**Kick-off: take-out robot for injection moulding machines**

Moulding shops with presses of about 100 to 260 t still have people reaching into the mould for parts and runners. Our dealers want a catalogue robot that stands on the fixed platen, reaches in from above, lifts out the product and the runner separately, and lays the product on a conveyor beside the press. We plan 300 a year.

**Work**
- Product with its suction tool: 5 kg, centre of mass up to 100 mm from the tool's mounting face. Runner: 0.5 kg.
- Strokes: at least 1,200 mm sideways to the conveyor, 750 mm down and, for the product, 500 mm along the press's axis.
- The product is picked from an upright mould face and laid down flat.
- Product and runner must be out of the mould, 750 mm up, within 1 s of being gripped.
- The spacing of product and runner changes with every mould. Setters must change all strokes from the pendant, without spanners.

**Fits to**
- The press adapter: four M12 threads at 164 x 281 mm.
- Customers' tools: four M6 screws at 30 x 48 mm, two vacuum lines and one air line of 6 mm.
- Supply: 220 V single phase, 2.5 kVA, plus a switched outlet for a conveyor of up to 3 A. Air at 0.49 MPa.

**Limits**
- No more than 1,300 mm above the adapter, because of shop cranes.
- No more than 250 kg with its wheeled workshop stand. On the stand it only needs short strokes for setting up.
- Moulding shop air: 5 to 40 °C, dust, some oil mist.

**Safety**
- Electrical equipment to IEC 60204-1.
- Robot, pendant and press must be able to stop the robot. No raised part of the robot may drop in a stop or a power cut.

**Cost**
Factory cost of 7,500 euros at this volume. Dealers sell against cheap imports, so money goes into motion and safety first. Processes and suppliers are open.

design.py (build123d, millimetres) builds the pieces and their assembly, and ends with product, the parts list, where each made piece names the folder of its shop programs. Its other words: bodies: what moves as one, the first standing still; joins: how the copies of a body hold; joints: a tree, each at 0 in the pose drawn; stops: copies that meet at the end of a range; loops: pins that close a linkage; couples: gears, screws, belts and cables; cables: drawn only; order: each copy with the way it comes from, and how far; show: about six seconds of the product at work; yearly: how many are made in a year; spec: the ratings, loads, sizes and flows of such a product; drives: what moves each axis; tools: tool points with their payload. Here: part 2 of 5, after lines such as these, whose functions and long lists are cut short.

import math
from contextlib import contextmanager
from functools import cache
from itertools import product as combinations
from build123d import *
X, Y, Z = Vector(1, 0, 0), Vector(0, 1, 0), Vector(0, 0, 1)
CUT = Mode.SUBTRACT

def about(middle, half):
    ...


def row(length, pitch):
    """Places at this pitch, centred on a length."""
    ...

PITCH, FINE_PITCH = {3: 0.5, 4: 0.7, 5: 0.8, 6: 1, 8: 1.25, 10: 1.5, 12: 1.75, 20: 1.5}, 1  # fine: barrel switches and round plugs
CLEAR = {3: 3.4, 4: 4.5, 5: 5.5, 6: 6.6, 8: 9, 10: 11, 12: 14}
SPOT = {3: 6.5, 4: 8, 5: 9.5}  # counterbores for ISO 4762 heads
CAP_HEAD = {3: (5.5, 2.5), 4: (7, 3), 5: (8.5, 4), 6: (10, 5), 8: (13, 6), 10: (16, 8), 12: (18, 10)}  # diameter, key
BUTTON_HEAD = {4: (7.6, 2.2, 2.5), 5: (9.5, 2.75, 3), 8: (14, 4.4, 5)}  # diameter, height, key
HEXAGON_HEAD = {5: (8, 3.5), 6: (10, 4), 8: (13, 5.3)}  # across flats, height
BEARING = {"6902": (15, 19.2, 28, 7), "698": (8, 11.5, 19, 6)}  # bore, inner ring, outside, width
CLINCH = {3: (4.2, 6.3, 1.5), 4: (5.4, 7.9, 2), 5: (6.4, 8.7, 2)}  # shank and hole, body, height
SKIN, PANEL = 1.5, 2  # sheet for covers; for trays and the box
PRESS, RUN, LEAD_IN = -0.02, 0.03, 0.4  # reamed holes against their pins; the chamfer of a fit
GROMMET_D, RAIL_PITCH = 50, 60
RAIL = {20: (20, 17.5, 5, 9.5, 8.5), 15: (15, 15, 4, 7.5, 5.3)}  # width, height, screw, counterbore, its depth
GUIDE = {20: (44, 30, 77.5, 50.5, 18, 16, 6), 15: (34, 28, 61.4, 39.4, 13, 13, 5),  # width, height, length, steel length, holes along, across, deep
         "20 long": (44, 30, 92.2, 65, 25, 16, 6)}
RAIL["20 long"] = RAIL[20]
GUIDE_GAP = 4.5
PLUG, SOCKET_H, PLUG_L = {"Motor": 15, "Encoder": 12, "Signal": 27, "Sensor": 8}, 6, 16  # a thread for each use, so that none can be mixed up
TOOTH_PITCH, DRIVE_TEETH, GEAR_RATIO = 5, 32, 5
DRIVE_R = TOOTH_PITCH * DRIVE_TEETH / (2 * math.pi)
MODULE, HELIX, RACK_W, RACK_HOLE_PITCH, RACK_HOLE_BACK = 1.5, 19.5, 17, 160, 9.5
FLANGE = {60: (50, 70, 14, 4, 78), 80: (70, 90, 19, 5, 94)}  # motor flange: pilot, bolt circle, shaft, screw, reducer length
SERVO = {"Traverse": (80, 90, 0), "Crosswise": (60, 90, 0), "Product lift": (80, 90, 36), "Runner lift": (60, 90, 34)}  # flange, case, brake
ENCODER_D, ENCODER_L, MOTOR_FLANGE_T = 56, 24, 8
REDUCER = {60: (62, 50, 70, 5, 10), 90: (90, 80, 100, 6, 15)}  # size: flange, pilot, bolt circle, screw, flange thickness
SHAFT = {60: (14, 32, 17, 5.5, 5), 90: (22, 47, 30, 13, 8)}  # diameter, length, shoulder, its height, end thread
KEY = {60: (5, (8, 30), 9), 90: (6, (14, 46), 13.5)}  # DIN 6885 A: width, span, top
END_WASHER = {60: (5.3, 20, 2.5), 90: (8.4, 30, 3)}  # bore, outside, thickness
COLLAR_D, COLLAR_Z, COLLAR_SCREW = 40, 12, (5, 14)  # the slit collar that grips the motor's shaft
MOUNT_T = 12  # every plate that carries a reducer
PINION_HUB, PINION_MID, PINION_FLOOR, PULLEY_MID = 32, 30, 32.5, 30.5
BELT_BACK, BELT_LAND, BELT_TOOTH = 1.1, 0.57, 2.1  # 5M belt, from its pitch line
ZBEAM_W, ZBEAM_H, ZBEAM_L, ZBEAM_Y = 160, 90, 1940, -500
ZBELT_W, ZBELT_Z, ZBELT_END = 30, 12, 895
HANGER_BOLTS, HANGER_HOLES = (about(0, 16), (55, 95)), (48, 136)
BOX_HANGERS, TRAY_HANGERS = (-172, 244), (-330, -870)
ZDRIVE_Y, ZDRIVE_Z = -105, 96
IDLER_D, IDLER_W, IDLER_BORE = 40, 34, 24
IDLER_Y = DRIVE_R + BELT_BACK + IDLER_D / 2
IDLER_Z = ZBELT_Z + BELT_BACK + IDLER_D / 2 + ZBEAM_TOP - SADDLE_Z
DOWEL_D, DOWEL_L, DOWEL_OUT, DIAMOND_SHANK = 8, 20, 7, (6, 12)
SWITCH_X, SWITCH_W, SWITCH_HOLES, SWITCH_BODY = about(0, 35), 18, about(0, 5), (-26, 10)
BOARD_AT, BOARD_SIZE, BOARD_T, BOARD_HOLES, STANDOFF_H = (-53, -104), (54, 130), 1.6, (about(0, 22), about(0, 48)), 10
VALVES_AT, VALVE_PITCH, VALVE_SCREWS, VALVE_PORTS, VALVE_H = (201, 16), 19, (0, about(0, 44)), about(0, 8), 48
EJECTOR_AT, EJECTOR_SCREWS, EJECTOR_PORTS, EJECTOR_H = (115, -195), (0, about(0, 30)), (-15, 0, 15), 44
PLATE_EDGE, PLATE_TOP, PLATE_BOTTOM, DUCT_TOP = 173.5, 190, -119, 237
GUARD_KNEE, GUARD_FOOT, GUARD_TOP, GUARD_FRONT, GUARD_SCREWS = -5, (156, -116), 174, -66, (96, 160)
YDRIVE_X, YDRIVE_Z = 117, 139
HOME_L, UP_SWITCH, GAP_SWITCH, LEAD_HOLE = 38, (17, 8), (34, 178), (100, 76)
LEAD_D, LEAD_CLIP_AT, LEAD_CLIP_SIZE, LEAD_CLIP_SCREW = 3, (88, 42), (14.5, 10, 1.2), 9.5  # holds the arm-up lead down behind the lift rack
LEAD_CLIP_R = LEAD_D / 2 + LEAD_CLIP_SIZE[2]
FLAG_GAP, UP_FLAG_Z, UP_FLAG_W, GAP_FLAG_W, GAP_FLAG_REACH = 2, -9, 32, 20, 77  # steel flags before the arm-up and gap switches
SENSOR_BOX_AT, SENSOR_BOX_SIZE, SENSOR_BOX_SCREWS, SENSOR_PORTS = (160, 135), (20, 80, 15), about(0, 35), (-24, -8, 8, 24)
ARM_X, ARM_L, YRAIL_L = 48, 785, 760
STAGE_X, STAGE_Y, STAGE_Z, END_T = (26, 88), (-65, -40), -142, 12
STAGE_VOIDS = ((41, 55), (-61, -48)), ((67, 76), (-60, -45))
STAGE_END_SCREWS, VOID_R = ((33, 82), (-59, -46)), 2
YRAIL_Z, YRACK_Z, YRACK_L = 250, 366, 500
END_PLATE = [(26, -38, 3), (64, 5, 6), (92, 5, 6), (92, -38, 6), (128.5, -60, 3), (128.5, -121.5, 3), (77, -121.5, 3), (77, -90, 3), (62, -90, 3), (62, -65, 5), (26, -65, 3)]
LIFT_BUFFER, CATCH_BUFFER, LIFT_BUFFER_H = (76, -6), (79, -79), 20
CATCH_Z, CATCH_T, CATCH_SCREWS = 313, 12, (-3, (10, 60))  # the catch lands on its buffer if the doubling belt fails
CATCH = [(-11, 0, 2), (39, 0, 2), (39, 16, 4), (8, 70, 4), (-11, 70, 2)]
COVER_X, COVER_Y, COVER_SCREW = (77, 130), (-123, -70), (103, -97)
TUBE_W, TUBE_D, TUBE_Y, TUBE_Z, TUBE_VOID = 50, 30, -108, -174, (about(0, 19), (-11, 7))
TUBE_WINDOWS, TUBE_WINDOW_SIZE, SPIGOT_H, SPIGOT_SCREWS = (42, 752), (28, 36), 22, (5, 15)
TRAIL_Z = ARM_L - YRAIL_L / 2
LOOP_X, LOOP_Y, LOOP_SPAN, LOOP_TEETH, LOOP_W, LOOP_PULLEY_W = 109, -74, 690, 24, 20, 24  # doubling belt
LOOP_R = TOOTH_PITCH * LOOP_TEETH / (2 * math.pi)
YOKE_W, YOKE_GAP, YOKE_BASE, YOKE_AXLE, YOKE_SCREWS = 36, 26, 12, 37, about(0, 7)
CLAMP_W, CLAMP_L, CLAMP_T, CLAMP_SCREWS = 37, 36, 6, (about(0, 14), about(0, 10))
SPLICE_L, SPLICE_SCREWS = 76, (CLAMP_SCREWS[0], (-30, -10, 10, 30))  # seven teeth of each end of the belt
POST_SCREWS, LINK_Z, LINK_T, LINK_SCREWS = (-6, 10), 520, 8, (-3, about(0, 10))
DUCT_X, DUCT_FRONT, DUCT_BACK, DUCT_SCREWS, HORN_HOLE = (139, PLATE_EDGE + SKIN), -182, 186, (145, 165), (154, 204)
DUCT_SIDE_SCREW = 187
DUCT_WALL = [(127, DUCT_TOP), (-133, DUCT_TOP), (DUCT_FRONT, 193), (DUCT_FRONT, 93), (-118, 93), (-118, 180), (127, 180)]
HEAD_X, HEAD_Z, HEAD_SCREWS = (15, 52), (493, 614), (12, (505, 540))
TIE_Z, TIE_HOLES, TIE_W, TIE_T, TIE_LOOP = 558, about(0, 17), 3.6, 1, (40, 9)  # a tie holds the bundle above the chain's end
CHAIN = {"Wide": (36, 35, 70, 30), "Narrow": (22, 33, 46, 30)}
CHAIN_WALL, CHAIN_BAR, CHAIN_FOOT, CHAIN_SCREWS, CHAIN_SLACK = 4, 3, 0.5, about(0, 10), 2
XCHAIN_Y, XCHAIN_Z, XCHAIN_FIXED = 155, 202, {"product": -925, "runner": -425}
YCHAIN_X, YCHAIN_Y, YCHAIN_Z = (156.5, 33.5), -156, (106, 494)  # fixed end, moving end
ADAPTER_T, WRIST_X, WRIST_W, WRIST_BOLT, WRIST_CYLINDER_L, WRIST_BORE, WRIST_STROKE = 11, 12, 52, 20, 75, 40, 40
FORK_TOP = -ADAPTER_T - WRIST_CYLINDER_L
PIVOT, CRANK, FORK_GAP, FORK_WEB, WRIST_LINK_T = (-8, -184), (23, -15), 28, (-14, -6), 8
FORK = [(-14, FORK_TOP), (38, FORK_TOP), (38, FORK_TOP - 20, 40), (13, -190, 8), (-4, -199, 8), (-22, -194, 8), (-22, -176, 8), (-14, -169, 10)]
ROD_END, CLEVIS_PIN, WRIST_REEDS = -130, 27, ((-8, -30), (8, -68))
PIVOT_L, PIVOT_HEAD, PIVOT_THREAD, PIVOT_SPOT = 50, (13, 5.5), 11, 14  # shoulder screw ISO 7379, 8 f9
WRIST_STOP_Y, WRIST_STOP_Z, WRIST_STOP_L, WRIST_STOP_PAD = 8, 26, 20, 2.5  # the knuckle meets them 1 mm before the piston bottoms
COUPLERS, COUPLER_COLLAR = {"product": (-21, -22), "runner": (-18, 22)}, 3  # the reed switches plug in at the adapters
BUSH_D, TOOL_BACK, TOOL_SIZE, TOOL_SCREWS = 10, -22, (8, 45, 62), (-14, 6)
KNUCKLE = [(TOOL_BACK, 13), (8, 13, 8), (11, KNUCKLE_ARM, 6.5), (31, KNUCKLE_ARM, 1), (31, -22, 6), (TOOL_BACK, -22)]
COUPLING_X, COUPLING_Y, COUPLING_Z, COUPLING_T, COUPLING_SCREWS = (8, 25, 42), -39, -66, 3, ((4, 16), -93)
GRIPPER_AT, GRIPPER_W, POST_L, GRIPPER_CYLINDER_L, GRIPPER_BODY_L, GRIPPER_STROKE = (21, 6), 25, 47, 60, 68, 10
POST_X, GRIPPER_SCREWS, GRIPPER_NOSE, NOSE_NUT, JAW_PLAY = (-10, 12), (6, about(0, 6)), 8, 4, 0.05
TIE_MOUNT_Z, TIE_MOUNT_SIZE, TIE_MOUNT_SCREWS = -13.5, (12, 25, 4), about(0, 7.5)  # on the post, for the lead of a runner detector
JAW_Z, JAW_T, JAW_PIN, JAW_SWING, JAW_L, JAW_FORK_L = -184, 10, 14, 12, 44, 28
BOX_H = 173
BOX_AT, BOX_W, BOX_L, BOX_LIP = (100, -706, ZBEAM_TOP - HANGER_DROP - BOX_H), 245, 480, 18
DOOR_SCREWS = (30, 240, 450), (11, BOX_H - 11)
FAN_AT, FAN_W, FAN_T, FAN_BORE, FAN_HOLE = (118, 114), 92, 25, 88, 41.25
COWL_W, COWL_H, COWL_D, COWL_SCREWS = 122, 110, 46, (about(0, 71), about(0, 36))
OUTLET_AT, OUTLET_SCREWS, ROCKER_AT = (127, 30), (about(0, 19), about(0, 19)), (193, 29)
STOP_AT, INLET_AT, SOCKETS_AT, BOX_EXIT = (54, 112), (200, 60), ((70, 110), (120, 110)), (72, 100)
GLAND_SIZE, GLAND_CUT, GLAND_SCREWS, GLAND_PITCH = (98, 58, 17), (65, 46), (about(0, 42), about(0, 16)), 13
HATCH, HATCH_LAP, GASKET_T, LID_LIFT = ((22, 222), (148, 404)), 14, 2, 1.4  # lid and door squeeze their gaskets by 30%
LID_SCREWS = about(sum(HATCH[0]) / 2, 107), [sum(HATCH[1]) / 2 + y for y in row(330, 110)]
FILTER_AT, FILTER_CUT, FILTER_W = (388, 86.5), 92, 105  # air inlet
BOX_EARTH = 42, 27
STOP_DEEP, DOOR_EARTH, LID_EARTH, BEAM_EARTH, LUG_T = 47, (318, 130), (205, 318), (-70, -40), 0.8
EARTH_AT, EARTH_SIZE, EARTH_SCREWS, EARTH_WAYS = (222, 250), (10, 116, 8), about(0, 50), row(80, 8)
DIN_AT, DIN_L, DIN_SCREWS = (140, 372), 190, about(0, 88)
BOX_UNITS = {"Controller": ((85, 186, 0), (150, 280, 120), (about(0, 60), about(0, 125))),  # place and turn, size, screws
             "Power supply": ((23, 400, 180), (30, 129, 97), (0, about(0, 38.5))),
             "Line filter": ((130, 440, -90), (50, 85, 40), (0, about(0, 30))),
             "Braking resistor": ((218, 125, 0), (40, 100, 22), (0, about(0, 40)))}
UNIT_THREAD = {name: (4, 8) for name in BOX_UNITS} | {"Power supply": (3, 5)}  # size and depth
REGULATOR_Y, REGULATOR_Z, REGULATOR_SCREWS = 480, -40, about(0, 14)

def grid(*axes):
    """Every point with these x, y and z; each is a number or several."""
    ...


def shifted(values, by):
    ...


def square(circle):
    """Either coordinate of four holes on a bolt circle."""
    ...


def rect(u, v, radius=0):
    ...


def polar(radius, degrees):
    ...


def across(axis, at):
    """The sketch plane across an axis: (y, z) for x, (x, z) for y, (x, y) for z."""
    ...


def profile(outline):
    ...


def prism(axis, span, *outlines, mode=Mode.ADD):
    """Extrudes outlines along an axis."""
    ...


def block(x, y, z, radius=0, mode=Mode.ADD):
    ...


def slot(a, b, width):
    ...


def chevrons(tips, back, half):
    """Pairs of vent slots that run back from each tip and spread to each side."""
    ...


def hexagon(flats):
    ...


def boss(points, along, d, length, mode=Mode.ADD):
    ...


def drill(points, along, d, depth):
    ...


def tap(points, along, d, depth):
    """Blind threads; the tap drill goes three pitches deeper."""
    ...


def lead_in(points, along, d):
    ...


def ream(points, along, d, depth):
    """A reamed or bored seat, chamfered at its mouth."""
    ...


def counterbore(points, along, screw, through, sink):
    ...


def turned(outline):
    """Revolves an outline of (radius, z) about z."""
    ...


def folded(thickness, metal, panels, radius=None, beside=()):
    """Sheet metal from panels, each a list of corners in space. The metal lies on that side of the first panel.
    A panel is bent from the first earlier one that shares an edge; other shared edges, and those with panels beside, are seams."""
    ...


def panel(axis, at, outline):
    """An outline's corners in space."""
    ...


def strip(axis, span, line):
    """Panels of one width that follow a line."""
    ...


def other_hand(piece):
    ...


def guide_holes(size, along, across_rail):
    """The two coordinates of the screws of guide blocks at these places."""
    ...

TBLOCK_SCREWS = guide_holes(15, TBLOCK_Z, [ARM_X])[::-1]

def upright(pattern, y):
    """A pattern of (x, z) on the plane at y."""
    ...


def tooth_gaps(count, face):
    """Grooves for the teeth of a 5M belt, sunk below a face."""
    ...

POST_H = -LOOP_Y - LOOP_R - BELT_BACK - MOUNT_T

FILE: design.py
def make_belt_post():
    """Holds both ends of the doubling belt to the carriage; its neck clears the rack."""
    half = CLAMP_W / 2
    with BuildPart() as post:
        block((-13, half), (-POST_H, 0), about(0, CLAMP_L / 2))
        block(about(0, half), (-POST_H, 12 - POST_H), about(0, SPLICE_L / 2))
        tap(grid(POST_SCREWS, 0, 0), -Y, 5, 12)
        tap(upright(SPLICE_SCREWS, -POST_H), Y, 4, 7.5)
    return post.part


def make_runner_guard():
    outer, inner = DUCT_X[1], COVER_X[1] - 1
    edge = [(outer, GUARD_TOP), (outer, GUARD_KNEE), GUARD_FOOT]
    with BuildPart() as guard:
        folded(SKIN, Y, [panel("y", GUARD_FRONT, [*edge, (inner, GUARD_FOOT[1]), (inner, GUARD_TOP)]), *strip("y", (GUARD_FRONT, 0), edge)])
        prism("y", about(GUARD_FRONT, SKIN), *chevrons(grid(149, [139 - 38 * k for k in range(5)]), (0, -21), 13), mode=CUT)
        drill(grid(outer, -MOUNT_T / 2, GUARD_SCREWS), -X, CLEAR[4], SKIN)
    return guard.part


def make_product_guard():
    return other_hand(make_runner_guard())


def make_runner_duct():
    inner, outer = DUCT_X
    (back, _), (brow, _), knee, foot = DUCT_WALL[:4]
    roof = [(outer, brow), (outer, back), (outer - 4, back), (outer - 4, DUCT_BACK), (inner, DUCT_BACK), (inner, brow)]
    face = [(outer, knee[1]), (outer, foot[1]), (outer - 12, foot[1]), (inner, foot[1] + 27), (inner, knee[1])]
    with BuildPart() as duct:
        folded(SKIN, -X, [panel("x", outer, DUCT_WALL), panel("z", DUCT_TOP, roof), *strip("x", DUCT_X, DUCT_WALL[1:3]), panel("y", DUCT_FRONT, face)])
        tips = grid([-92 + 48 * k for k in range(3)], 207)
        prism("x", about(outer, SKIN), *[slot((y + 30, z + 5 * s), (y, z + 20 * s), 2.5) for y, z in tips for s in (1, -1)], mode=CUT)
        drill(grid(DUCT_SCREWS, -MOUNT_T / 2, DUCT_TOP) + grid(YCHAIN_X[0], shifted(CHAIN_SCREWS, XCHAIN_Y), DUCT_TOP), -Z, CLEAR[4], SKIN)
        drill(grid(outer, shifted(CHAIN_SCREWS, YCHAIN_Y), YCHAIN_Z[0] + CHAIN["Narrow"][0]) + [(outer, -MOUNT_T / 2, DUCT_SIDE_SCREW)], -X, CLEAR[4], SKIN)
    return duct.part


def make_product_duct():
    return other_hand(make_runner_duct())


SPACER_T = DUCT_TOP - SKIN - XCHAIN_Z - CHAIN["Narrow"][1] / 2 - CHAIN_FOOT


def make_chain_spacer():
    with BuildPart() as spacer:
        block(about(0, 16), about(0, 27), (-SPACER_T, 0), 3)
        drill(grid(0, CHAIN_SCREWS, 0), -Z, CLEAR[4], SPACER_T)
    return spacer.part


# ======== Telescopic arms

YRACK_X = YDRIVE_X - DRIVE_R


def make_runner_middle_stage():
    back = STAGE_Y[1]
    with BuildPart() as stage:
        block(STAGE_X, STAGE_Y, (STAGE_Z, STAGE_Z + ARM_L), VOID_R)
        prism("z", (STAGE_Z, STAGE_Z + ARM_L), *[rect(*void, VOID_R) for void in STAGE_VOIDS], mode=CUT)
        drill(grid(ARM_X, back, shifted(row(YRAIL_L, RAIL_PITCH), YRAIL_Z)), -Y, 4, 9)
        counterbore(upright(TBLOCK_SCREWS, back), -Y, 4, back - STAGE_Y[0], 9)
        tap(grid(YRACK_X - RACK_HOLE_BACK, back, shifted(row(YRACK_L, RACK_HOLE_PITCH), YRACK_Z)), -Y, 5, 11)
        tap(grid(*STAGE_END_SCREWS, STAGE_Z), Z, 6, 15)
        tap(grid(*STAGE_END_SCREWS, STAGE_Z + ARM_L), -Z, 6, 15)
    return stage.part


def make_product_middle_stage():
    return other_hand(make_runner_middle_stage())


def make_stage_end_plate():
    low = -END_T / 2
    with BuildPart() as plate:
        prism("z", about(0, low), END_PLATE)
        drill(grid(*STAGE_END_SCREWS, low), Z, CLEAR[6], END_T)
        drill(grid(shifted(YOKE_SCREWS, LOOP_X), LOOP_Y, low), Z, CLEAR[5], END_T)
        drill([(*LIFT_BUFFER, low), (*CATCH_BUFFER, low)], Z, 6, END_T)
        tap((COVER_SCREW[0], COVER_Y[0] + SKIN, 0), Y, 4, 8)
        tap((COVER_X[1] - SKIN, COVER_SCREW[1], 0), -X, 4, 8)
    return plate.part


def make_pulley_yoke():
    top = YOKE_AXLE + 10
    with BuildPart() as yoke:
        block(about(0, YOKE_W / 2), about(0, 10), (0, top))
        prism("y", about(0, 10), rect(about(0, YOKE_GAP / 2), (YOKE_BASE, 2 * top), 3.2), mode=CUT)
        ream((-YOKE_W / 2, 0, YOKE_AXLE), X, 8 + PRESS, YOKE_W)
        drill(grid(YOKE_SCREWS, 0, 0), Z, 5, YOKE_BASE)
    return yoke.part


def make_runner_arm_cover():
    low, high = STAGE_Z - END_T - 2, STAGE_Z + ARM_L + END_T + 2
    middle, ends = COVER_SCREW[0], (STAGE_Z - END_T / 2, STAGE_Z + ARM_L + END_T / 2)
    with BuildPart() as cover:
        folded(SKIN, Y, strip("z", (low, high), [(COVER_X[0], COVER_Y[0]), (COVER_X[1], COVER_Y[0]), (COVER_X[1], COVER_Y[1])]))
        for tip, way in ((high - 35, -1), (low + 35, 1)):
            prism("y", about(COVER_Y[0], SKIN), *chevrons(grid(middle, [tip + way * 39 * k for k in range(3)]), (0, way * 43), 16), mode=CUT)
        drill(grid(middle, COVER_Y[0], ends), Y, CLEAR[4], SKIN)
        drill(grid(COVER_X[1], COVER_SCREW[1], ends), -X, CLEAR[4], SKIN)
    return cover.part


def make_product_arm_cover():
    return other_hand(make_runner_arm_cover())


def make_inner_tube():
    """Tapped for the belt angle, the catch, the flag and the chain head on both sides, so that one piece serves both arms."""
    side, back, (wide, high) = TUBE_W / 2, TUBE_D / 2, TUBE_WINDOW_SIZE
    with BuildPart() as tube:
        block(about(0, side), about(0, back), (0, ARM_L), VOID_R)
        block(*TUBE_VOID, (0, ARM_L), VOID_R, CUT)
        prism("y", (-back, 0), *[rect(about(0, wide / 2), about(z, high / 2), 9) for z in TUBE_WINDOWS], mode=CUT)
        drill(grid(0, back, shifted(row(YRAIL_L, RAIL_PITCH), TRAIL_Z)), -Y, 4, back)
        drill(grid(-side, sum(TUBE_VOID[1]) / 2, SPIGOT_SCREWS), X, CLEAR[5], side)
        for z in (LINK_Z, UP_FLAG_Z):
            drill(grid(-side, LINK_SCREWS[0], shifted(LINK_SCREWS[1], z - TUBE_Z)), X, 5, TUBE_W)
        drill(grid(-side, CATCH_SCREWS[0], shifted(CATCH_SCREWS[1], CATCH_Z - TUBE_Z)), X, 6, TUBE_W)
        drill(grid(about(0, HEAD_SCREWS[0]), -back, shifted(HEAD_SCREWS[1], -TUBE_Z)), Y, 4, back)
    return tube.part


def make_belt_angle():
    """Holds the front run of the doubling belt to the inner tube; its face for the belt is y = 0."""
    wall, half = ARM_X + TUBE_W / 2 - LOOP_X, CLAMP_W / 2
    screw_y = TUBE_Y + LINK_SCREWS[0] - (LOOP_Y - LOOP_R - BELT_BACK)
    with BuildPart() as angle:
        prism("z", about(0, CLAMP_L / 2), [(wall, 0), (half, 0), (half, -LINK_T), (wall + LINK_T, -LINK_T), (wall + LINK_T, -25), (wall, -25)])
        drill(grid(wall, screw_y, LINK_SCREWS[1]), X, CLEAR[5], LINK_T)
        drill(upright(CLAMP_SCREWS, 0), -Y, 4, LINK_T)
    return angle.part


def make_tube_catch():
    with BuildPart() as catch:
        prism("x", about(0, CATCH_T / 2), CATCH)
        drill(grid(-CATCH_T / 2, *CATCH_SCREWS), X, CLEAR[6], CATCH_T)
    return catch.part


def make_tube_flag():
    """Reaches back past the middle stage, so that the arm-up switch reports the member that enters the mould."""
    wall, face = ARM_X - TUBE_W / 2, -MOUNT_T - SWITCH_W - FLAG_GAP
    with BuildPart() as flag:
        folded(PANEL, -X, strip("z", about(0, UP_FLAG_W / 2), [(wall, TUBE_Y - 11), (wall, face), (UP_SWITCH[0] - SWITCH_W / 2 - 1, face)]))
        drill(grid(wall, TUBE_Y + LINK_SCREWS[0], LINK_SCREWS[1]), -X, CLEAR[5], PANEL)
    return flag.part


def make_runner_chain_head():
    (inner, outer), (low, high), back = HEAD_X, HEAD_Z, TUBE_Y - TUBE_D / 2
    step, middle = low + 60, (inner + outer) / 2 + 2
    wall = [(DUCT_FRONT, low), (DUCT_FRONT, high), (back - 4, high), (back - 4, step), (back, step), (back, low)]
    with BuildPart() as head:
        folded(SKIN, X, [panel("x", inner, wall), panel("y", DUCT_FRONT, rect(HEAD_X, HEAD_Z)), panel("y", back, rect((inner, 68), (low, step)))])
        prism("y", about(DUCT_FRONT, SKIN), *chevrons([(middle, high - 25)], (0, -22), 11), *chevrons([(middle, low + 22)], (0, 22), 11), mode=CUT)
        drill(grid(ARM_X + HEAD_SCREWS[0], back, HEAD_SCREWS[1]), -Y, CLEAR[4], SKIN)
        drill(grid(inner, shifted(CHAIN_SCREWS, YCHAIN_Y), YCHAIN_Z[1] + CHAIN["Narrow"][0]), X, CLEAR[4], SKIN)
        drill(grid(inner, shifted(TIE_HOLES, YCHAIN_Y), TIE_Z), X, CLEAR[4], SKIN)
    return head.part


def make_product_chain_head():
    return other_hand(make_runner_chain_head())


# ======== Wrist and gripper

def spigot():
    """The plug that goes into the inner tube; two screws draw it against one wall, and the others have room for the extrusion's tolerance."""
    (x0, x1), (y0, y1) = TUBE_VOID
    with BuildPart() as plug:
        block((x0, x1 - 0.6), (y0 + 0.3, y1 - 0.3), (0, SPIGOT_H), 3)
        chamfer(plug.edges().group_by(Axis.Z)[-1], 2 * LEAD_IN)
    add(plug.part)
    tap(grid(x0, (y0 + y1) / 2, SPIGOT_SCREWS), X, 5, 12)


WRIST_SCREWS = about(WRIST_X, WRIST_BOLT), about(0, WRIST_BOLT)


def make_wrist_adapter():
    with BuildPart() as adapter:
        block((-28, 40), about(0, 29), (-ADAPTER_T, 0), 2)
        spigot()
        drill((*COUPLERS["product"], 0), -Z, 8, ADAPTER_T)  # M8 x 1
        counterbore(grid(*WRIST_SCREWS, 0), -Z, 5, ADAPTER_T, 5.5)
    return adapter.part


def make_wrist_fork():
    gap = about(0, FORK_GAP / 2)
    with BuildPart() as fork:
        prism("y", about(0, WRIST_W / 2), FORK)
        prism("x", (FORK_WEB[1], 40), rect(gap, (-230, FORK_TOP - 14), 6.5), mode=CUT)
        prism("x", (-40, 0), rect(gap, (-230, PIVOT[1] + WRIST_STOP_Z - 7), 6.5), mode=CUT)
        drill((WRIST_X, 0, FORK_TOP), -Z, 24, 22)
        drill((PIVOT[0], -WRIST_W / 2, PIVOT[1]), Y, PIVOT_SPOT, WRIST_W - PIVOT_L)
        ream((PIVOT[0], WRIST_W / 2 - PIVOT_L, PIVOT[1]), Y, 8, PIVOT_L)  # H7
        drill(grid(FORK_WEB[0], about(0, WRIST_STOP_Y), PIVOT[1] + WRIST_STOP_Z), X, 6, FORK_WEB[1] - FORK_WEB[0])
        tap(grid(*WRIST_SCREWS, FORK_TOP), -Z, 5, 11)
        tap(upright(COUPLING_SCREWS, -WRIST_W / 2), Y, 3, 6)
    return fork.part


def make_wrist_clevis():
    with BuildPart() as clevis:
        block(about(0, 8), about(0, 8), (-CLEVIS_PIN - 7, 0))
        block(about(0, 8), about(0, WRIST_LINK_T / 2 + 0.2), (-50, 9 - CLEVIS_PIN), mode=CUT)
        drill((0, 0, 0), -Z, 8, CLEVIS_PIN - 9)
        ream((0, -8, -CLEVIS_PIN), Y, 6 + PRESS, 16)
    return clevis.part


LINK_ENDS = (WRIST_X, ROD_END - CLEVIS_PIN), (PIVOT[0] + CRANK[0], PIVOT[1] + CRANK[1])
LINK_L = math.dist(*LINK_ENDS)
ROD_TRAVEL = PIVOT[1] + CRANK[0] + math.sqrt(LINK_L ** 2 - (WRIST_X - PIVOT[0] + CRANK[1]) ** 2) - LINK_ENDS[0][1]


def make_wrist_link():
    with BuildPart() as link:
        prism("z", about(0, WRIST_LINK_T / 2), slot((0, 0), (LINK_L, 0), 13))
        ream(grid((0, LINK_L), 0, -WRIST_LINK_T / 2), Z, 6 + RUN, WRIST_LINK_T)
    return link.part


KNUCKLE_HALF = FORK_GAP / 2 - 1.1


def make_wrist_knuckle():
    with BuildPart() as knuckle:
        prism("y", about(0, KNUCKLE_HALF), KNUCKLE)
        block((CRANK[0] - 8, 40), about(0, WRIST_LINK_T / 2 + 0.2), about(0, 30), mode=CUT)
        ream((0, -KNUCKLE_HALF, 0), Y, BUSH_D, 2 * KNUCKLE_HALF)  # H7, for wrapped bushes to ISO 3547
        lead_in((0, KNUCKLE_HALF, 0), -Y, BUSH_D)
        ream((CRANK[0], -KNUCKLE_HALF, CRANK[1]), Y, 6 + PRESS, 2 * KNUCKLE_HALF)
        tap(grid(TOOL_BACK, 0, TOOL_SCREWS), X, 5, 11)
    return knuckle.part


def make_tool_plate():
    thick, wide, high = TOOL_SIZE
    with BuildPart() as plate:
        prism("x", (-thick, 0), rect(about(0, wide / 2), about(0, high / 2), 2))
        counterbore(grid(-thick, 0, TOOL_SCREWS), X, 5, thick, 5)
        drill(grid(0, about(0, 15), about(0, 24)), -X, 6, thick)  # four M6 at 30 x 48 for the suction tool
        drill(grid(0, about(0, 15), (-12, 0, 12)) + grid(0, 0, about(0, 24)), -X, 5, thick)
    return plate.part


def make_coupling_bracket():
    face, span = -WRIST_W / 2, (COUPLING_SCREWS[0][0] - 6, COUPLING_X[-1] + 9)
    with BuildPart() as bracket:
        folded(COUPLING_T, -Y, strip("x", span, [(face, COUPLING_SCREWS[1] - 6), (face, COUPLING_Z), (COUPLING_Y - 10, COUPLING_Z)]))
        drill(upright(COUPLING_SCREWS, face), -Y, CLEAR[3], COUPLING_T)
        drill(grid(COUPLING_X, COUPLING_Y, COUPLING_Z), -Z, 10.5, COUPLING_T)
    return bracket.part


def make_gripper_adapter():
    with BuildPart() as adapter:
        block((-25, 43), (-18, 29), (-ADAPTER_T, 0), 2)
        spigot()
        drill((*COUPLERS["runner"], 0), -Z, 8, ADAPTER_T)  # M8 x 1
        counterbore([(GRIPPER_AT[0] + x, GRIPPER_AT[1] + y, 0) for x, y in grid(*GRIPPER_SCREWS)], -Z, 5, ADAPTER_T, 5.5)
    return adapter.part


def make_gripper_post():
    with BuildPart() as post:
        block(POST_X, about(0, 11), (-POST_L, 0))
        drill(grid(*GRIPPER_SCREWS, 0), -Z, CLEAR[5], POST_L)
        tap(grid(POST_X[1], 0, shifted(TIE_MOUNT_SCREWS, TIE_MOUNT_Z)), -X, 3, 8)
    return post.part


GRIPPER_TOP = -ADAPTER_T - POST_L - GRIPPER_CYLINDER_L - NOSE_NUT


def make_gripper_body():
    half, pivot = GRIPPER_W / 2, JAW_Z - GRIPPER_TOP
    with BuildPart() as body:
        block(about(0, half), about(0, half), (-GRIPPER_BODY_L, 0))
        drill((0, 0, 0), -Z, 20, GRIPPER_NOSE + 3)  # M20 x 1.5 for the cylinder's nose
        drill((0, 0, 0), -Z, 20 - PITCH[20], -pivot - 8)
        prism("x", about(0, half), slot((0, pivot + 27), (0, -100), JAW_T + 0.4), mode=CUT)
        prism("y", about(0, half), slot((0, pivot + JAW_PIN), (0, pivot + 40), 11), mode=CUT)
        ream((0, -half, pivot), Y, 5 + PRESS, GRIPPER_W)
    return body.part


def make_gripper_clevis():
    with BuildPart() as clevis:
        block(about(0, 4), about(0, 7.8), (-5, JAW_FORK_L))
        block(about(0, 4), about(0, JAW_T / 2 + 0.2), (-5, 16), mode=CUT)
        drill((0, 0, JAW_FORK_L), -Z, 5, JAW_FORK_L - 16)
        ream((0, -7.8, 0), Y, 4 + PRESS, 16)
    return clevis.part


JAW_CAM = (0, JAW_PIN), polar(JAW_PIN + GRIPPER_STROKE, 90 - JAW_SWING)


def make_gripper_jaw():
    """Two alike, lapped on one pin; the rod's pin runs in the slanted slot."""
    outline = [(-5.5, -6, 3), (0.1, -9), (0.1, -JAW_L), (9, -JAW_L, 2), (16, -24, 10), (6, -4), (6, 8), (12, 28, 4), (1, 28, 3), (-5.5, 15, 5)]
    way = (Vector(JAW_CAM[1]) - Vector(JAW_CAM[0])).normalized() * 0.3
    with BuildPart() as jaw:
        prism("y", about(0, JAW_T / 2), outline)
        block(about(0, 20), (-JAW_PLAY, JAW_T), (-11, 30), mode=CUT)
        prism("y", about(0, JAW_T), slot(tuple(Vector(JAW_CAM[0]) - way)[:2], tuple(Vector(JAW_CAM[1]) + way)[:2], 4.1), mode=CUT)
        drill(grid(-0.7, -JAW_T / 2, [5 * k + 4 - JAW_L for k in range(4)]), Y, 4, JAW_T)  # serrations
        ream((0, -JAW_T / 2, 0), Y, 5 + RUN, JAW_T)
    return jaw.part


# ======== Control box

FAN_SCREWS, DOOR_LIP = (about(0, FAN_HOLE), about(0, FAN_HOLE)), (PANEL + 0.5, BOX_L - PANEL - 0.5)


def box_plan(back):
    """Floor or roof, relieved at the ends of the door's lip."""
    relief, (near, far) = BOX_W - 5, DOOR_LIP
    return [(back, 0), (relief, 0), (relief, near), (BOX_W, near), (BOX_W, far), (relief, far), (relief, BOX_L), (back, BOX_L)]


def on_end(centre, pattern, y):
    return [(centre[0] + x, y, centre[1] + z) for x, z in grid(*pattern)]


def on_floor(name, pattern, z):
    """A pattern of one of the box's units, in the box's frame."""
    x, y, turn = BOX_UNITS[name][0]
    return [tuple(Vector(x, y, z) + Vector(p).rotate(Axis.Z, turn)) for p in grid(*pattern)]


RAIL_HOLES, EARTH_HOLES = (shifted(DIN_SCREWS, DIN_AT[0]), DIN_AT[1]), (EARTH_AT[0], shifted(EARTH_SCREWS, EARTH_AT[1]))
HANGER_NUTS = shifted(HANGER_HOLES, ZBEAM_W / 2 - BOX_AT[0]), shifted(BOX_HANGERS, ZBEAM_Y - BOX_AT[1])
GLAND_HOLES = shifted(GLAND_SCREWS[0], BOX_EXIT[0]), shifted(GLAND_SCREWS[1], BOX_EXIT[1])
LID = rect(*[(low - HATCH_LAP, high + HATCH_LAP) for low, high in HATCH], 6)


def make_control_box_tub():
    ends = rect((0, BOX_W - 5), (0, BOX_H - PANEL))
    ends[2:3] = [(BOX_W - 5, 5), (BOX_W, 5), (BOX_W, BOX_H - PANEL)]
    with BuildPart() as tub:
        folded(PANEL, Z, [panel("z", 0, box_plan(0)), panel("x", BOX_W, rect(DOOR_LIP, (0, BOX_LIP))), panel("y", 0, ends), panel("y", BOX_L, ends)])
        prism("y", (0, BOX_L), [(-1, BOX_H - 6), (5, BOX_H), (-1, BOX_H)], mode=CUT)
        drill(upright(FAN_AT, 0), Y, FAN_BORE + 8, PANEL)
        drill(on_end(FAN_AT, COWL_SCREWS, 0), Y, CLINCH[4][0], PANEL)
        drill(upright(OUTLET_AT, 0), Y, 38, PANEL)
        drill(on_end(OUTLET_AT, OUTLET_SCREWS, 0), Y, CLINCH[3][0], PANEL)
        block(about(ROCKER_AT[0], 11.1), (0, PANEL), about(ROCKER_AT[1], 15.1), mode=CUT)
        drill([(x, BOX_L, z) for x, z in (INLET_AT, *SOCKETS_AT)], -Y, 20.4, PANEL)
        for name, (_, _, screws) in BOX_UNITS.items():
            drill(on_floor(name, screws, 0), Z, CLEAR[UNIT_THREAD[name][0]], PANEL)
        drill(grid(*RAIL_HOLES, 0), Z, CLEAR[4], PANEL)
        drill(grid(*EARTH_HOLES, 0), Z, CLEAR[5], PANEL)
        drill(grid(BOX_W, DOOR_SCREWS[0], DOOR_SCREWS[1][0]), -X, CLINCH[4][0], PANEL)
    return tub.part


def make_control_box_roof():
    with BuildPart() as roof:
        folded(PANEL, -Z, [panel("z", BOX_H, box_plan(-PANEL)), panel("x", BOX_W, rect(DOOR_LIP, (BOX_H - BOX_LIP, BOX_H))), panel("x", -PANEL, rect((0, BOX_L), (0, BOX_H)))])
        prism("z", (BOX_H - PANEL, BOX_H), rect(*HATCH, 6), rect(*[about(at, size / 2) for at, size in zip(BOX_EXIT, GLAND_CUT)], 3), mode=CUT)
        drill(grid(*GLAND_HOLES, BOX_H) + grid(*LID_SCREWS, BOX_H), -Z, CLINCH[4][0], PANEL)
        drill(grid(*HANGER_NUTS, BOX_H), -Z, CLINCH[5][0], PANEL)
        drill((0, *BOX_EARTH), -X, CLEAR[4], PANEL)
        drill(grid(BOX_W, DOOR_SCREWS[0], DOOR_SCREWS[1][1]), -X, CLINCH[4][0], PANEL)
    return roof.part


def make_control_box_lid():
    with BuildPart() as lid:
        prism("z", (0, SKIN), LID)
        drill(grid(*LID_SCREWS, 0) + [(*LID_EARTH, 0)], Z, CLEAR[4], SKIN)
    return lid.part


def make_control_box_door():
    with BuildPart() as door:
        prism("x", (0, SKIN), rect((0, BOX_L), (0, BOX_H), 3))
        prism("x", (0, SKIN), rect(*[about(at, FILTER_CUT / 2) for at in FILTER_AT], 1), mode=CUT)
        drill(grid(0, *DOOR_SCREWS), X, CLEAR[5], SKIN)
        drill((0, *STOP_AT), X, 22.3, SKIN)
        drill((0, *DOOR_EARTH), X, CLEAR[4], SKIN)
    return door.part


def make_fan_cowl():
    x, z, foot = about(0, COWL_W / 2), about(0, COWL_H / 2), COWL_SCREWS[0][1] + 7
    with BuildPart() as cowl:
        folded(SKIN, Y, [panel("y", -COWL_D, rect(x, z)), *[panel("z", v, rect(x, (-COWL_D, -SKIN))) for v in z],
                         *[p for s in (1, -1) for p in strip("z", z, [(s * x[1], -COWL_D), (s * x[1], -SKIN), (s * foot, -SKIN)])]])
        drill((0, -COWL_D, 0), Y, FAN_BORE, SKIN)
        drill(upright(FAN_SCREWS, -COWL_D) + upright(COWL_SCREWS, -SKIN), Y, CLEAR[4], SKIN)
    return cowl.part


# ======== Bought: fasteners and bearings

def shank(d, length):
    return [(0, -length), (d / 2 - 0.6 * PITCH[d], -length), (d / 2, 0.6 * PITCH[d] - length), (d / 2, 0)]


def make_cap_screw(d, length):
    head, key = CAP_HEAD[d]
    with BuildPart() as screw:
        turned(shank(d, length) + [(head / 2, 0), (head / 2, d), (0, d)])
        prism("z", (d / 2, d), hexagon(key), mode=CUT)
    return screw.part


def make_button_screw(d, length):
    head, high, key = BUTTON_HEAD[d]
    with BuildPart() as screw:
        turned(shank(d, length) + [(head / 2, 0), (head / 2, 0.4), (key * 0.7, high), (0, high)])
        prism("z", (high / 3, high), hexagon(key), mode=CUT)
    return screw.part


def make_hexagon_screw(d, length):
    flats, high = HEXAGON_HEAD[d]
    with BuildPart() as bolt:
        turned(shank(d, length) + [(0, 0)])
        prism("z", (0, high), hexagon(flats))
    return bolt.part


def make_nut(d, flats, high):
    with BuildPart() as nut:
        prism("z", (0, high), hexagon(flats))
        drill((0, 0, 0), Z, d, high)
    return nut.part


def make_clinch_nut(d):
    hole, body, high = CLINCH[d]
    with BuildPart() as nut:
        turned([(d / 2, -0.9), (hole / 2, -0.9), (hole / 2, 0), (body / 2, 0), (body / 2, high), (d / 2, high)])
    return nut.part


def make_ring(bore, outside, length):
    """A washer, shim, sleeve or bearing ring."""
    with BuildPart() as ring:
        turned(rect((bore / 2, outside / 2), (0, length)))
    return ring.part

def make_bearing_inner(size):
    bore, ring, _, width = BEARING[size]
    return make_ring(bore, ring, width)


def make_bearing_outer(size):
    _, ring, outside, width = BEARING[size]
    return make_ring(ring + 0.1, outside, width)


def make_pin(d, length):
    with BuildPart() as pin:
        boss((0, 0, 0), Z, d, length)
        chamfer(pin.edges().filter_by(GeomType.CIRCLE), d / 10)
    return pin.part


def make_diamond_pin():
    """Pressed in up to its shoulder. The head is relieved on both sides along x, so that it only squares the beam about the round dowel."""
    shank, length = DIAMOND_SHANK
    with BuildPart() as pin:
        boss((0, 0, 0), Z, DOWEL_D, DOWEL_OUT)
        boss((0, 0, 0), -Z, shank, length)
        rims = pin.edges().filter_by(GeomType.CIRCLE).sort_by(Axis.Z)
        chamfer([rims[0], rims[-1]], 0.8)
        prism("z", (0, DOWEL_OUT), *[[(s * u, v) for u, v in ((0.5, -5), (3.2, 0), (0.5, 5), (5, 5), (5, -5))] for s in (1, -1)], mode=CUT)
    return pin.part


def make_standoff():
    with BuildPart() as standoff:
        prism("z", (0, STANDOFF_H), hexagon(5.5))
        boss((0, 0, 0), -Z, 3, 6)
        drill((0, 0, STANDOFF_H), -Z, 3, 7)
    return standoff.part


def make_buffer(d, high, stud, stud_length):
    with BuildPart() as buffer:
        turned(shank(stud, stud_length) + [(d / 2, 0), (d / 2, high, 3), (0, high)])
    return buffer.part


def make_wrist_pivot_pin():
    (head, high), r = PIVOT_HEAD, 3.99
    with BuildPart() as pin:
        turned([(u, v - PIVOT_L) for u, v in shank(6, PIVOT_THREAD)] + [(r, -PIVOT_L), (r, 0), (head / 2, 0), (head / 2, high), (0, high)])
        prism("z", (high / 2, high), hexagon(4), mode=CUT)
    return pin.part


def make_upright_stop():
    with BuildPart() as bolt:
        add(make_hexagon_screw(6, WRIST_STOP_L))
        boss((0, 0, HEXAGON_HEAD[6][1]), Z, 8, WRIST_STOP_PAD)
    return bolt.part


def make_pivot_bush():
    with BuildPart() as bush:
        turned([(4.02, -8.5), (BUSH_D / 2 + 0.02, -8.5), (BUSH_D / 2 + 0.02, 0), (7.5, 0), (7.5, 1), (4.02, 1)])
    return bush.part


# ======== Bought: guides, racks, belts and chains

def rail_section(size, play):
    w, h = RAIL[size][0] / 2 + play, RAIL[size][1]
    half = [(w, 0), (w, 0.45 * h), (w - 2.3, 0.58 * h), (w - 2.3, 0.68 * h), (w, 0.8 * h), (w, h + play)]
    return half + [(-u, v) for u, v in half[::-1]]


def make_rail(size, length):
    _, high, screw, head, sink = RAIL[size]
    with BuildPart() as rail:
        prism("x", about(0, length / 2), rail_section(size, 0))
        with Locations(*grid(row(length, RAIL_PITCH), 0, high)):
            CounterBoreHole(screw * 0.6, head / 2, sink)
    return rail.part


def make_guide_block(size):
    wide, high, length, steel, _, _, deep = GUIDE[size]
    with BuildPart() as guide:
        block(about(0, steel / 2), about(0, wide / 2), (GUIDE_GAP, high))
        block(about(0, length / 2), about(0, wide / 2 - 0.5), (GUIDE_GAP, high - 1.2))
        prism("x", about(0, length), rail_section(size, 0.03), mode=CUT)
        drill(grid(*guide_holes(size, [0], [0]), high), -Z, RAIL[size][2], deep)
    return guide.part


FLANK = math.atan(math.tan(math.radians(20)) / math.cos(math.radians(HELIX)))
SLANT = math.tan(math.radians(HELIX))


def make_rack(length):
    """Helical rack: x along it, y = 0 its pitch line with the teeth toward +y, z = 0 its seat."""
    gap = lambda y: TOOTH_PITCH / 4 + 0.08 + y * math.tan(FLANK)
    root, back = -1.25 * MODULE, MODULE - RACK_W
    line = [(x - SLANT * RACK_W / 2 + s * gap(y), y) for x in row(length + 5 * TOOTH_PITCH, TOOTH_PITCH)
            for s, y in ((-1, MODULE), (-1, root), (1, root), (1, MODULE))]
    line = line[10:-6]
    with BuildPart() as rack:
        add(Solid.extrude(profile(line + [(line[-1][0], back), (line[0][0], back)]), Vector(SLANT * RACK_W, 0, RACK_W)))
        counterbore(grid(row(length, RACK_HOLE_PITCH), -RACK_HOLE_BACK, RACK_W), -Z, 5, RACK_W, 6)
    return rack.part


def keyed_bore(size):
    wide, _, top = KEY[size]
    drill((0, 0, 0), Z, SHAFT[size][0], 60)
    block((-top - 0.3, 0), about(0, wide / 2), (0, 60), mode=CUT)


def make_pinion():
    base = DRIVE_R * math.cos(FLANK)
    involute = lambda r: math.degrees(math.sqrt((r / base) ** 2 - 1) - math.acos(base / r)) if r > base else 0
    flank = [(r, 90 / DRIVE_TEETH + involute(DRIVE_R) - involute(r)) for r in (DRIVE_R - 1.25 * MODULE, DRIVE_R, DRIVE_R + MODULE)]
    twist, face, shoulder = math.degrees(SLANT * RACK_W / DRIVE_R), PINION_MID - RACK_W / 2, SHAFT[60][3]
    teeth = [polar(r, 360 * k / DRIVE_TEETH + s * a - twist / 2) for k in range(DRIVE_TEETH) for s in (-1, 1) for r, a in flank[::-s]]
    with BuildPart() as pinion:
        add(Solid.extrude_linear_with_rotation(Pos(0, 0, face) * profile(teeth), (0, 0, face), Z * RACK_W, twist))
        boss((0, 0, shoulder), Z, PINION_HUB, face - shoulder)
        keyed_bore(60)
        drill((0, 0, PINION_FLOOR), Z, END_WASHER[60][1] + 1, RACK_W)
    return pinion.part


def toothed_pulley(teeth, span, flange):
    r = TOOTH_PITCH * teeth / (2 * math.pi) - BELT_LAND
    groove = [(r, -1.7), (r - BELT_TOOTH - 0.1, -1.1), (r - BELT_TOOTH - 0.1, 1.1), (r, 1.7)]
    prism("z", span, [polar(q, 360 * k / teeth + math.degrees(u / q)) for k in range(teeth) for q, u in groove])
    boss(grid(0, 0, (span[0], span[1] - flange)), Z, 2 * r + 6, flange)


PULLEY_SPAN = about(PULLEY_MID, ZBELT_W / 2 + 2.5)


def make_traverse_pulley():
    with BuildPart() as pulley:
        toothed_pulley(DRIVE_TEETH, PULLEY_SPAN, 1.5)
        keyed_bore(90)
    return pulley.part


def make_doubling_pulley():
    _, _, seat, width = BEARING["698"]
    half = LOOP_PULLEY_W / 2
    with BuildPart() as pulley:
        toothed_pulley(LOOP_TEETH, about(0, half), 1.5)
        drill((0, 0, -half), Z, 16.5, 2 * half)
        drill(grid(0, 0, (-half, half - width)), Z, seat + PRESS / 2, width)
    return pulley.part


TOOTH = [(-1.5, BELT_LAND), (-0.9, BELT_LAND + BELT_TOOTH), (0.9, BELT_LAND + BELT_TOOTH), (1.5, BELT_LAND)]  # along the belt, below its pitch line


def make_traverse_belt():
    teeth = [(y + u, -deep) for y in row(2 * ZBELT_END, TOOTH_PITCH) for u, deep in TOOTH]
    with BuildPart() as belt:
        prism("x", about(0, ZBELT_W / 2), teeth + [(teeth[-1][0], BELT_BACK), (teeth[0][0], BELT_BACK)])
    return belt.part


def over_pulley(radius, s, deep):
    """The point of a belt that hangs over a pulley, s from the top and so deep inside its pitch line."""
    angle = max(-math.pi / 2, min(math.pi / 2, s / radius))
    return (radius - deep) * math.sin(angle), (radius - deep) * math.cos(angle) - abs(s - angle * radius)


def make_traverse_belt_loop():
    """The stretch of the traverse belt that the idlers lift over the pulley; it travels with the carriage."""
    drop, r = ZDRIVE_Z - IDLER_Z, IDLER_D / 2
    count = int((drop + DRIVE_R * math.pi / 2) / TOOTH_PITCH) - 1
    inside = [over_pulley(DRIVE_R, k * TOOTH_PITCH + u, deep) for k in range(-count, count + 1) for u, deep in TOOTH]
    span = about(0, ZBELT_W / 2)
    with BuildPart() as loop:
        boss(grid(span[0], about(0, IDLER_Y), -drop), X, 2 * (r + BELT_BACK + BELT_LAND), ZBELT_W)
        drill(grid(span[0], about(0, IDLER_Y), -drop), X, 2 * r, ZBELT_W)
        block(span, about(0, IDLER_Y - 2), (-drop - r, -drop), mode=Mode.INTERSECT)
        with BuildSketch(across("x", span[0])):
            Circle(DRIVE_R + BELT_BACK)
            Rectangle(2 * (DRIVE_R + BELT_BACK), drop, align=(Align.CENTER, Align.MAX))
            Polygon(*inside[::-1], (inside[0][0], -2 * drop), (inside[-1][0], -2 * drop), align=None, mode=CUT)
        extrude(amount=ZBELT_W, dir=X)
    return loop.part


def make_doubling_belt():
    count = round(LOOP_SPAN / TOOTH_PITCH + LOOP_TEETH / 2) // 2
    half = [over_pulley(LOOP_R, k * TOOTH_PITCH + u, deep) for k in range(-count, count) for u, deep in TOOTH]
    with BuildPart() as belt:
        prism("x", about(0, LOOP_W / 2), slot((0, -LOOP_SPAN / 2), (0, LOOP_SPAN / 2), 2 * (LOOP_R + BELT_BACK)))
        prism("x", about(0, LOOP_W), [(s * u, s * (v + LOOP_SPAN / 2)) for s in (1, -1) for u, v in half], mode=CUT)
    return belt.part


def make_clamp_plate(length, screws):
    with BuildPart() as plate:
        block(about(0, CLAMP_W / 2), about(0, length / 2), (-CLAMP_T, 0))
        prism("x", about(0, LOOP_W / 2 + 0.5), *tooth_gaps(length // TOOTH_PITCH, 0), mode=CUT)
        drill(grid(*screws, 0), -Z, CLEAR[4], CLAMP_T)
    return plate.part


def chain_link(kind, length, inner):
    """Inner links carry the pins, outer links the eyes; the chain bends toward +z, as far as the wedge between two links allows."""
    pitch, high, wide, angle = CHAIN[kind]
    h, w, ear, ends = high / 2, wide / 2, min(pitch, high) - 4, (0, length)
    top, bottom = (h * math.tan(math.radians(a / 2)) + 0.2 for a in (angle, CHAIN_SLACK))
    prism("y", about(0, w), [(bottom, -h), (length - bottom, -h), (length - 0.2, 0), (length - top, h), (top, h), (0.2, 0)])
    boss(grid(ends, -w, 0), Y, ear, wide)
    if inner:
        for s in (1, -1):
            drill(grid(ends, s * w, 0), Y * -s, ear + 0.3, CHAIN_WALL / 2 + 0.1)
        boss(grid(ends, -w, 0), Y, 8, wide)
    else:
        drill(grid(ends, CHAIN_WALL / 2 - w, 0), Y, ear + 0.3, wide - CHAIN_WALL)
        drill(grid(ends, -w, 0), Y, 8.3, wide)
    block(about(0, 2 * length), about(0, w - CHAIN_WALL), about(0, h - CHAIN_BAR), mode=CUT)
    prism("z", about(0, h), *[rect(about(x, pitch / 4), about(0, w - CHAIN_WALL)) for x in ends], mode=CUT)


def make_chain_link(kind, inner):
    with BuildPart() as link:
        chain_link(kind, CHAIN[kind][0], inner)
    return link.part


def make_chain_end(kind):
    pitch, high, wide, _ = CHAIN[kind]
    with BuildPart() as end:
        chain_link(kind, 2 * pitch, False)
        for s in (1, -1):
            block(about(pitch, 14), about(0, wide / 2), (s * high / 2, s * (high / 2 + CHAIN_FOOT)))
        drill(grid(pitch, CHAIN_SCREWS, -high), Z, 4, 2 * high)
    return end.part


# ======== Bought: servo drives

def make_reducer_housing(size, flange):
    (wide, front_pilot, front_circle, bolt, thick), (_, _, shoulder, high, _) = REDUCER[size], SHAFT[size]
    pilot, circle, _, screw, length = FLANGE[flange]
    with BuildPart() as housing:
        block(about(0, wide / 2), about(0, wide / 2), (-thick, 0), 5)
        boss((0, 0, 0), Z, front_pilot - 0.03, high - 1.5)
        boss((0, 0, 0), -Z, wide - 2, length - 22)
        block(about(0, flange / 2), about(0, flange / 2), (-length, 22 - length), 5)
        drill((0, 0, high), -Z, shoulder + 0.1, high + 26)
        drill((0, 0, -19.9), -Z, 40.1, 15.2)
        drill((0, 0, -35), -Z, 28.1, length - 40.9)
        drill((0, 0, -length), Z, COLLAR_D + 1, COLLAR_Z + 7)
        drill((0, COLLAR_SCREW[1], COLLAR_Z - length), X, 8, flange)
        drill((0, 0, -length), Z, pilot, 4)
        drill(grid(square(front_circle), square(front_circle), 0), -Z, bolt, thick)
        drill(grid(square(circle), square(circle), -length), Z, screw, 11)
    return housing.part


def make_reducer_output(size):
    d, length, shoulder, high, screw = SHAFT[size]
    with BuildPart() as shaft:
        boss((0, 0, -35), Z, 40, 15)
        boss((0, 0, high), -Z, shoulder, high + 20)
        boss((0, 0, 0), Z, d, length)
        chamfer(shaft.edges().sort_by(Axis.Z)[-1], 0.6)
        add(make_shaft_key(size), mode=CUT)
        drill((0, 0, length), -Z, screw, 2.5 * screw)
    return shaft.part


def make_shaft_key(size):
    wide, (start, end), top = KEY[size]
    with BuildPart() as key:
        prism("x", (-top, wide - top), slot((0, start + wide / 2), (0, end - wide / 2), wide))
    return key.part


def make_reducer_input(flange):
    _, _, shaft, _, length = FLANGE[flange]
    middle = COLLAR_Z - length
    with BuildPart() as hub:
        boss((0, 0, -35.2), -Z, 28, length - 41.2)
        boss((0, 0, middle - 6), Z, COLLAR_D, 12)
        drill((0, 0, -length), Z, shaft, 32)
        block(about(0, 0.75), (0, COLLAR_D), (-length, 30 - length), mode=CUT)
        drill((0, COLLAR_SCREW[1], middle), -X, 4, COLLAR_D)
        drill((0, COLLAR_SCREW[1], middle), X, CLEAR[4], COLLAR_D)
        drill((*COLLAR_SCREW, middle), X, SPOT[4], COLLAR_D)
    return hub.part


def motor_section(flange):
    """Square, with the corners fluted for the flange screws."""
    half, flute = flange / 2, square(FLANGE[flange][1])[1] - FLANGE[flange][3]
    return [tuple(Vector(u, v).rotate(Axis.Z, 90 * k))[:2] + (2,) for k in range(4) for u, v in ((half, flute), (flute, flute), (flute, half))]


def motor_sockets(axis):
    """Where the power plug and the encoder plug sit."""
    flange, case, brake = SERVO[axis]
    return (flange / 2, 0, 12 - case), (ENCODER_D / 2, 0, -case - brake - ENCODER_L / 2)


def make_motor_stator(axis):
    flange, case, _ = SERVO[axis]
    pilot, circle, shaft, screw, _ = FLANGE[flange]
    with BuildPart() as stator:
        block(about(0, flange / 2), about(0, flange / 2), (-MOTOR_FLANGE_T, 0), 5)
        prism("z", (-case, 0), motor_section(flange))
        boss((0, 0, 0), Z, pilot - 0.03, 3)
        boss(motor_sockets(axis)[0], X, PLUG["Motor"], SOCKET_H)
        drill((0, 0, 3), -Z, shaft + 0.1, case + 3)
        drill((0, 0, -19.9), -Z, flange / 2 + 1, 50.2)
        drill(grid(square(circle), square(circle), 0), -Z, CLEAR[screw], MOTOR_FLANGE_T)
    return stator.part


def make_motor_rotor(axis):
    flange, case, brake = SERVO[axis]
    with BuildPart() as rotor:
        boss((0, 0, 30), -Z, FLANGE[flange][2], case + brake + 40)
        boss((0, 0, -20), -Z, flange / 2, 50)
    return rotor.part


def make_motor_brake(axis):
    flange, case, length = SERVO[axis]
    with BuildPart() as brake:
        prism("z", (-case - length, -case), motor_section(flange))
        drill((0, 0, -case), -Z, FLANGE[flange][2] + 0.4, length)
    return brake.part


def make_motor_encoder(axis):
    flange, case, brake = SERVO[axis]
    with BuildPart() as encoder:
        boss((0, 0, -case - brake), -Z, ENCODER_D, ENCODER_L)
        fillet(encoder.edges().sort_by(Axis.Z)[0], 2)
        boss((0, 0, motor_sockets(axis)[1][2]), X, PLUG["Encoder"], ENCODER_D / 2 + SOCKET_H)
        drill((0, 0, -case - brake), -Z, FLANGE[flange][2] + 0.4, 11)
    return encoder.part


def make_plug(kind):
    r = PLUG[kind] / 2
    with BuildPart() as plug:
        turned([(r, 0), (r + 2, 0), (r + 2, 9), (0.8 * r, PLUG_L), (0, PLUG_L), (0, SOCKET_H), (r, SOCKET_H)])
    return plug.part


# ======== Bought: air and sensors

WRIST_PORTS, GRIPPER_PORTS, ELBOW_OUT, ELBOW_L = (-10, -65), (-9, -51), 10, 14
WRIST_PORT_Y, GRIPPER_PORT_Y = (-7, 7), (-6, 6)


def make_wrist_cylinder():
    half = about(0, WRIST_W / 2)
    with BuildPart() as body:
        block(half, half, (-WRIST_CYLINDER_L, 0), 3)
        drill((0, 0, -8), -Z, WRIST_BORE, WRIST_STROKE + 14)
        drill((0, 0, -8), -Z, 12.1, WRIST_CYLINDER_L)
        drill(grid(about(0, WRIST_BOLT), about(0, WRIST_BOLT), 0), -Z, 5.2, WRIST_CYLINDER_L)
        drill([(half[1], y, z) for y, z in zip(WRIST_PORT_Y, WRIST_PORTS)], -X, 5, 5)
        prism("z", (-WRIST_CYLINDER_L, 0), *[rect((half[0], half[0] + 4), about(y, 2)) for y in about(0, 8)], mode=CUT)
    return body.part


def make_wrist_piston():
    top, r = -7 - WRIST_STROKE - ROD_END - ADAPTER_T, WRIST_BORE / 2 - 0.05
    with BuildPart() as piston:
        turned(shank(8, 12) + [(6, 0), (6, top - 14), (r, top - 14), (r, top), (0, top)])
    return piston.part


def make_gripper_cylinder():
    half = about(0, GRIPPER_W / 2)
    with BuildPart() as body:
        block(half, half, (-GRIPPER_CYLINDER_L, 0), 2)
        boss((0, 0, -GRIPPER_CYLINDER_L), -Z, 20, NOSE_NUT + GRIPPER_NOSE)
        drill((0, 0, -20), -Z, 20, GRIPPER_STROKE + 14)
        drill((0, 0, -20), -Z, 8.1, GRIPPER_CYLINDER_L)
        drill(grid(*GRIPPER_SCREWS, 0), -Z, 5, 11)
        drill([(half[0], y, z) for y, z in zip(GRIPPER_PORT_Y, GRIPPER_PORTS)], X, 5, 5)
        block((7, 11), (half[1] - 4, half[1]), (-GRIPPER_CYLINDER_L, -14), mode=CUT)
    return body.part


GRIPPER_ROD_END = JAW_Z + JAW_PIN + JAW_FORK_L


def make_gripper_piston():
    top = -ADAPTER_T - POST_L - 20 - GRIPPER_STROKE - GRIPPER_ROD_END
    with BuildPart() as piston:
        turned(shank(5, 10) + [(4, 0), (4, top - 14), (9.95, top - 14), (9.95, top), (0, top)])
    return piston.part


def make_flow_control():
    with BuildPart() as elbow:
        turned(shank(5, 4) + [(4.5, 0), (4.5, 16), (2.5, 16), (2.5, 21), (0, 21)])
        boss((0, 0, ELBOW_OUT), X, 8.6, ELBOW_L)
    return elbow.part


def make_tool_coupling():
    with BuildPart() as coupling:
        turned([(2, -20), (4, -20), (4, -12), (5, -12), (5, 0), (6.5, 0), (6.5, 26), (5, 28), (2, 28)])
    return coupling.part


def make_reed_switch():
    with BuildPart() as switch:
        block((-4, 1), about(0, 2), about(0, 11))
    return switch.part


def make_proximity_switch():
    with BuildPart() as switch:
        block(about(0, SWITCH_W / 2), SWITCH_BODY, (0, SWITCH_W), 1.5)
        drill(grid(SWITCH_HOLES, 0, 0), Z, CLEAR[3], SWITCH_W)
        drill(grid(SWITCH_HOLES, 0, SWITCH_W), -Z, 6, 4)
    return switch.part


def make_home_switch():
    with BuildPart() as switch:
        boss((0, 0, 0), -Z, 8, HOME_L)
    return switch.part


def make_sensor_box():
    wide, long, high = SENSOR_BOX_SIZE
    with BuildPart() as box:
        block(about(0, wide / 2), about(0, long / 2), (0, high), 3)
        boss(grid(0, SENSOR_PORTS, high), Z, PLUG["Sensor"], SOCKET_H)
        drill(grid(0, SENSOR_BOX_SCREWS, 0), Z, CLEAR[3], high)
    return box.part


def make_socket_cap():
    with BuildPart() as cap:
        boss((0, 0, 0), Z, PLUG["Sensor"] + 3, SOCKET_H + 2)
        drill((0, 0, 0), Z, PLUG["Sensor"], SOCKET_H)
    return cap.part


def make_cable_tie():
    """From the outside of the chain head's wall, through its two holes and round the bundle."""
    (reach, half), hole = TIE_LOOP, TIE_HOLES[1] - TIE_T / 2
    side = [(0, hole), (SKIN + 2, hole), (reach, half, 6)]
    with BuildPart() as tie:
        with BuildSketch():
            add(loop := profile(side + [(x, -y, *radius) for x, y, *radius in side[::-1]]))
            offset(amount=TIE_T)
            add(loop, mode=CUT)
            with Locations((SKIN + 6, hole + TIE_T)):
                Rectangle(5, 5)
        extrude(amount=TIE_W / 2, both=True)
    return tie.part


def make_tie_mount():
    wide, long, high = TIE_MOUNT_SIZE
    with BuildPart() as mount:
        block(about(0, wide / 2), about(0, long / 2), (0, high), 2)
        block(about(0, wide), about(0, 2.5), (0, 2), mode=CUT)
        drill(grid(0, TIE_MOUNT_SCREWS, 0), Z, CLEAR[3], high)
    return mount.part


def make_lead_clip():
    reach, wide, thick = LEAD_CLIP_SIZE
    with BuildPart() as clip:
        block((0, reach), about(0, wide / 2), (0, 2 * thick))
        boss((0, -wide / 2, LEAD_CLIP_R), Y, 2 * LEAD_CLIP_R, wide)
        drill((0, -wide / 2, LEAD_CLIP_R), Y, LEAD_D, wide)
        drill((LEAD_CLIP_SCREW, 0, 0), Z, 4.4, 2 * thick)
    return clip.part


def make_lead_coupler():
    with BuildPart() as coupler:
        prism("z", (0, COUPLER_COLLAR), hexagon(10))
        boss((0, 0, -ADAPTER_T - SOCKET_H), Z, PLUG["Sensor"], ADAPTER_T + COUPLER_COLLAR + 2 * SOCKET_H)
    return coupler.part


def make_valve_island():
    stations = row(4 * VALVE_PITCH, VALVE_PITCH)
    with BuildPart() as island:
        block(about(0, 2 * VALVE_PITCH), about(0, 50), (0, 12), 2)
        prism("z", (12, VALVE_H - 8), *[rect(about(x, 9), about(0, 37), 1) for x in stations])
        boss(grid(stations, VALVE_PORTS[0], VALVE_H) + grid(stations[1:3], VALVE_PORTS[1], VALVE_H), -Z, 11, 8)
        drill(grid(*VALVE_SCREWS, 0), Z, CLEAR[4], 12)
    return island.part


def make_vacuum_ejector():
    with BuildPart() as ejector:
        block(about(0, 10), about(0, 36), (0, 6), 2)
        block(about(0, 10), about(0, 23), (0, EJECTOR_H - 8), 2)
        boss(grid(0, EJECTOR_PORTS, EJECTOR_H), -Z, 11, 8)
        drill(grid(*EJECTOR_SCREWS, 0), Z, CLEAR[4], 6)
    return ejector.part


def make_filter_regulator():
    with BuildPart() as regulator:
        block((0, 3), about(0, 22), (-62, 8))
        block((3, 43), about(0, 20), (-62, -26), 3)
        boss((25, 0, -26), Z, 26, 18)
        boss((23, 0, -62), -Z, 34, 50)
        boss((43, 0, -44), X, 34, 14)
        drill(grid(0, REGULATOR_SCREWS, 0), X, CLEAR[5], 3)
    return regulator.part
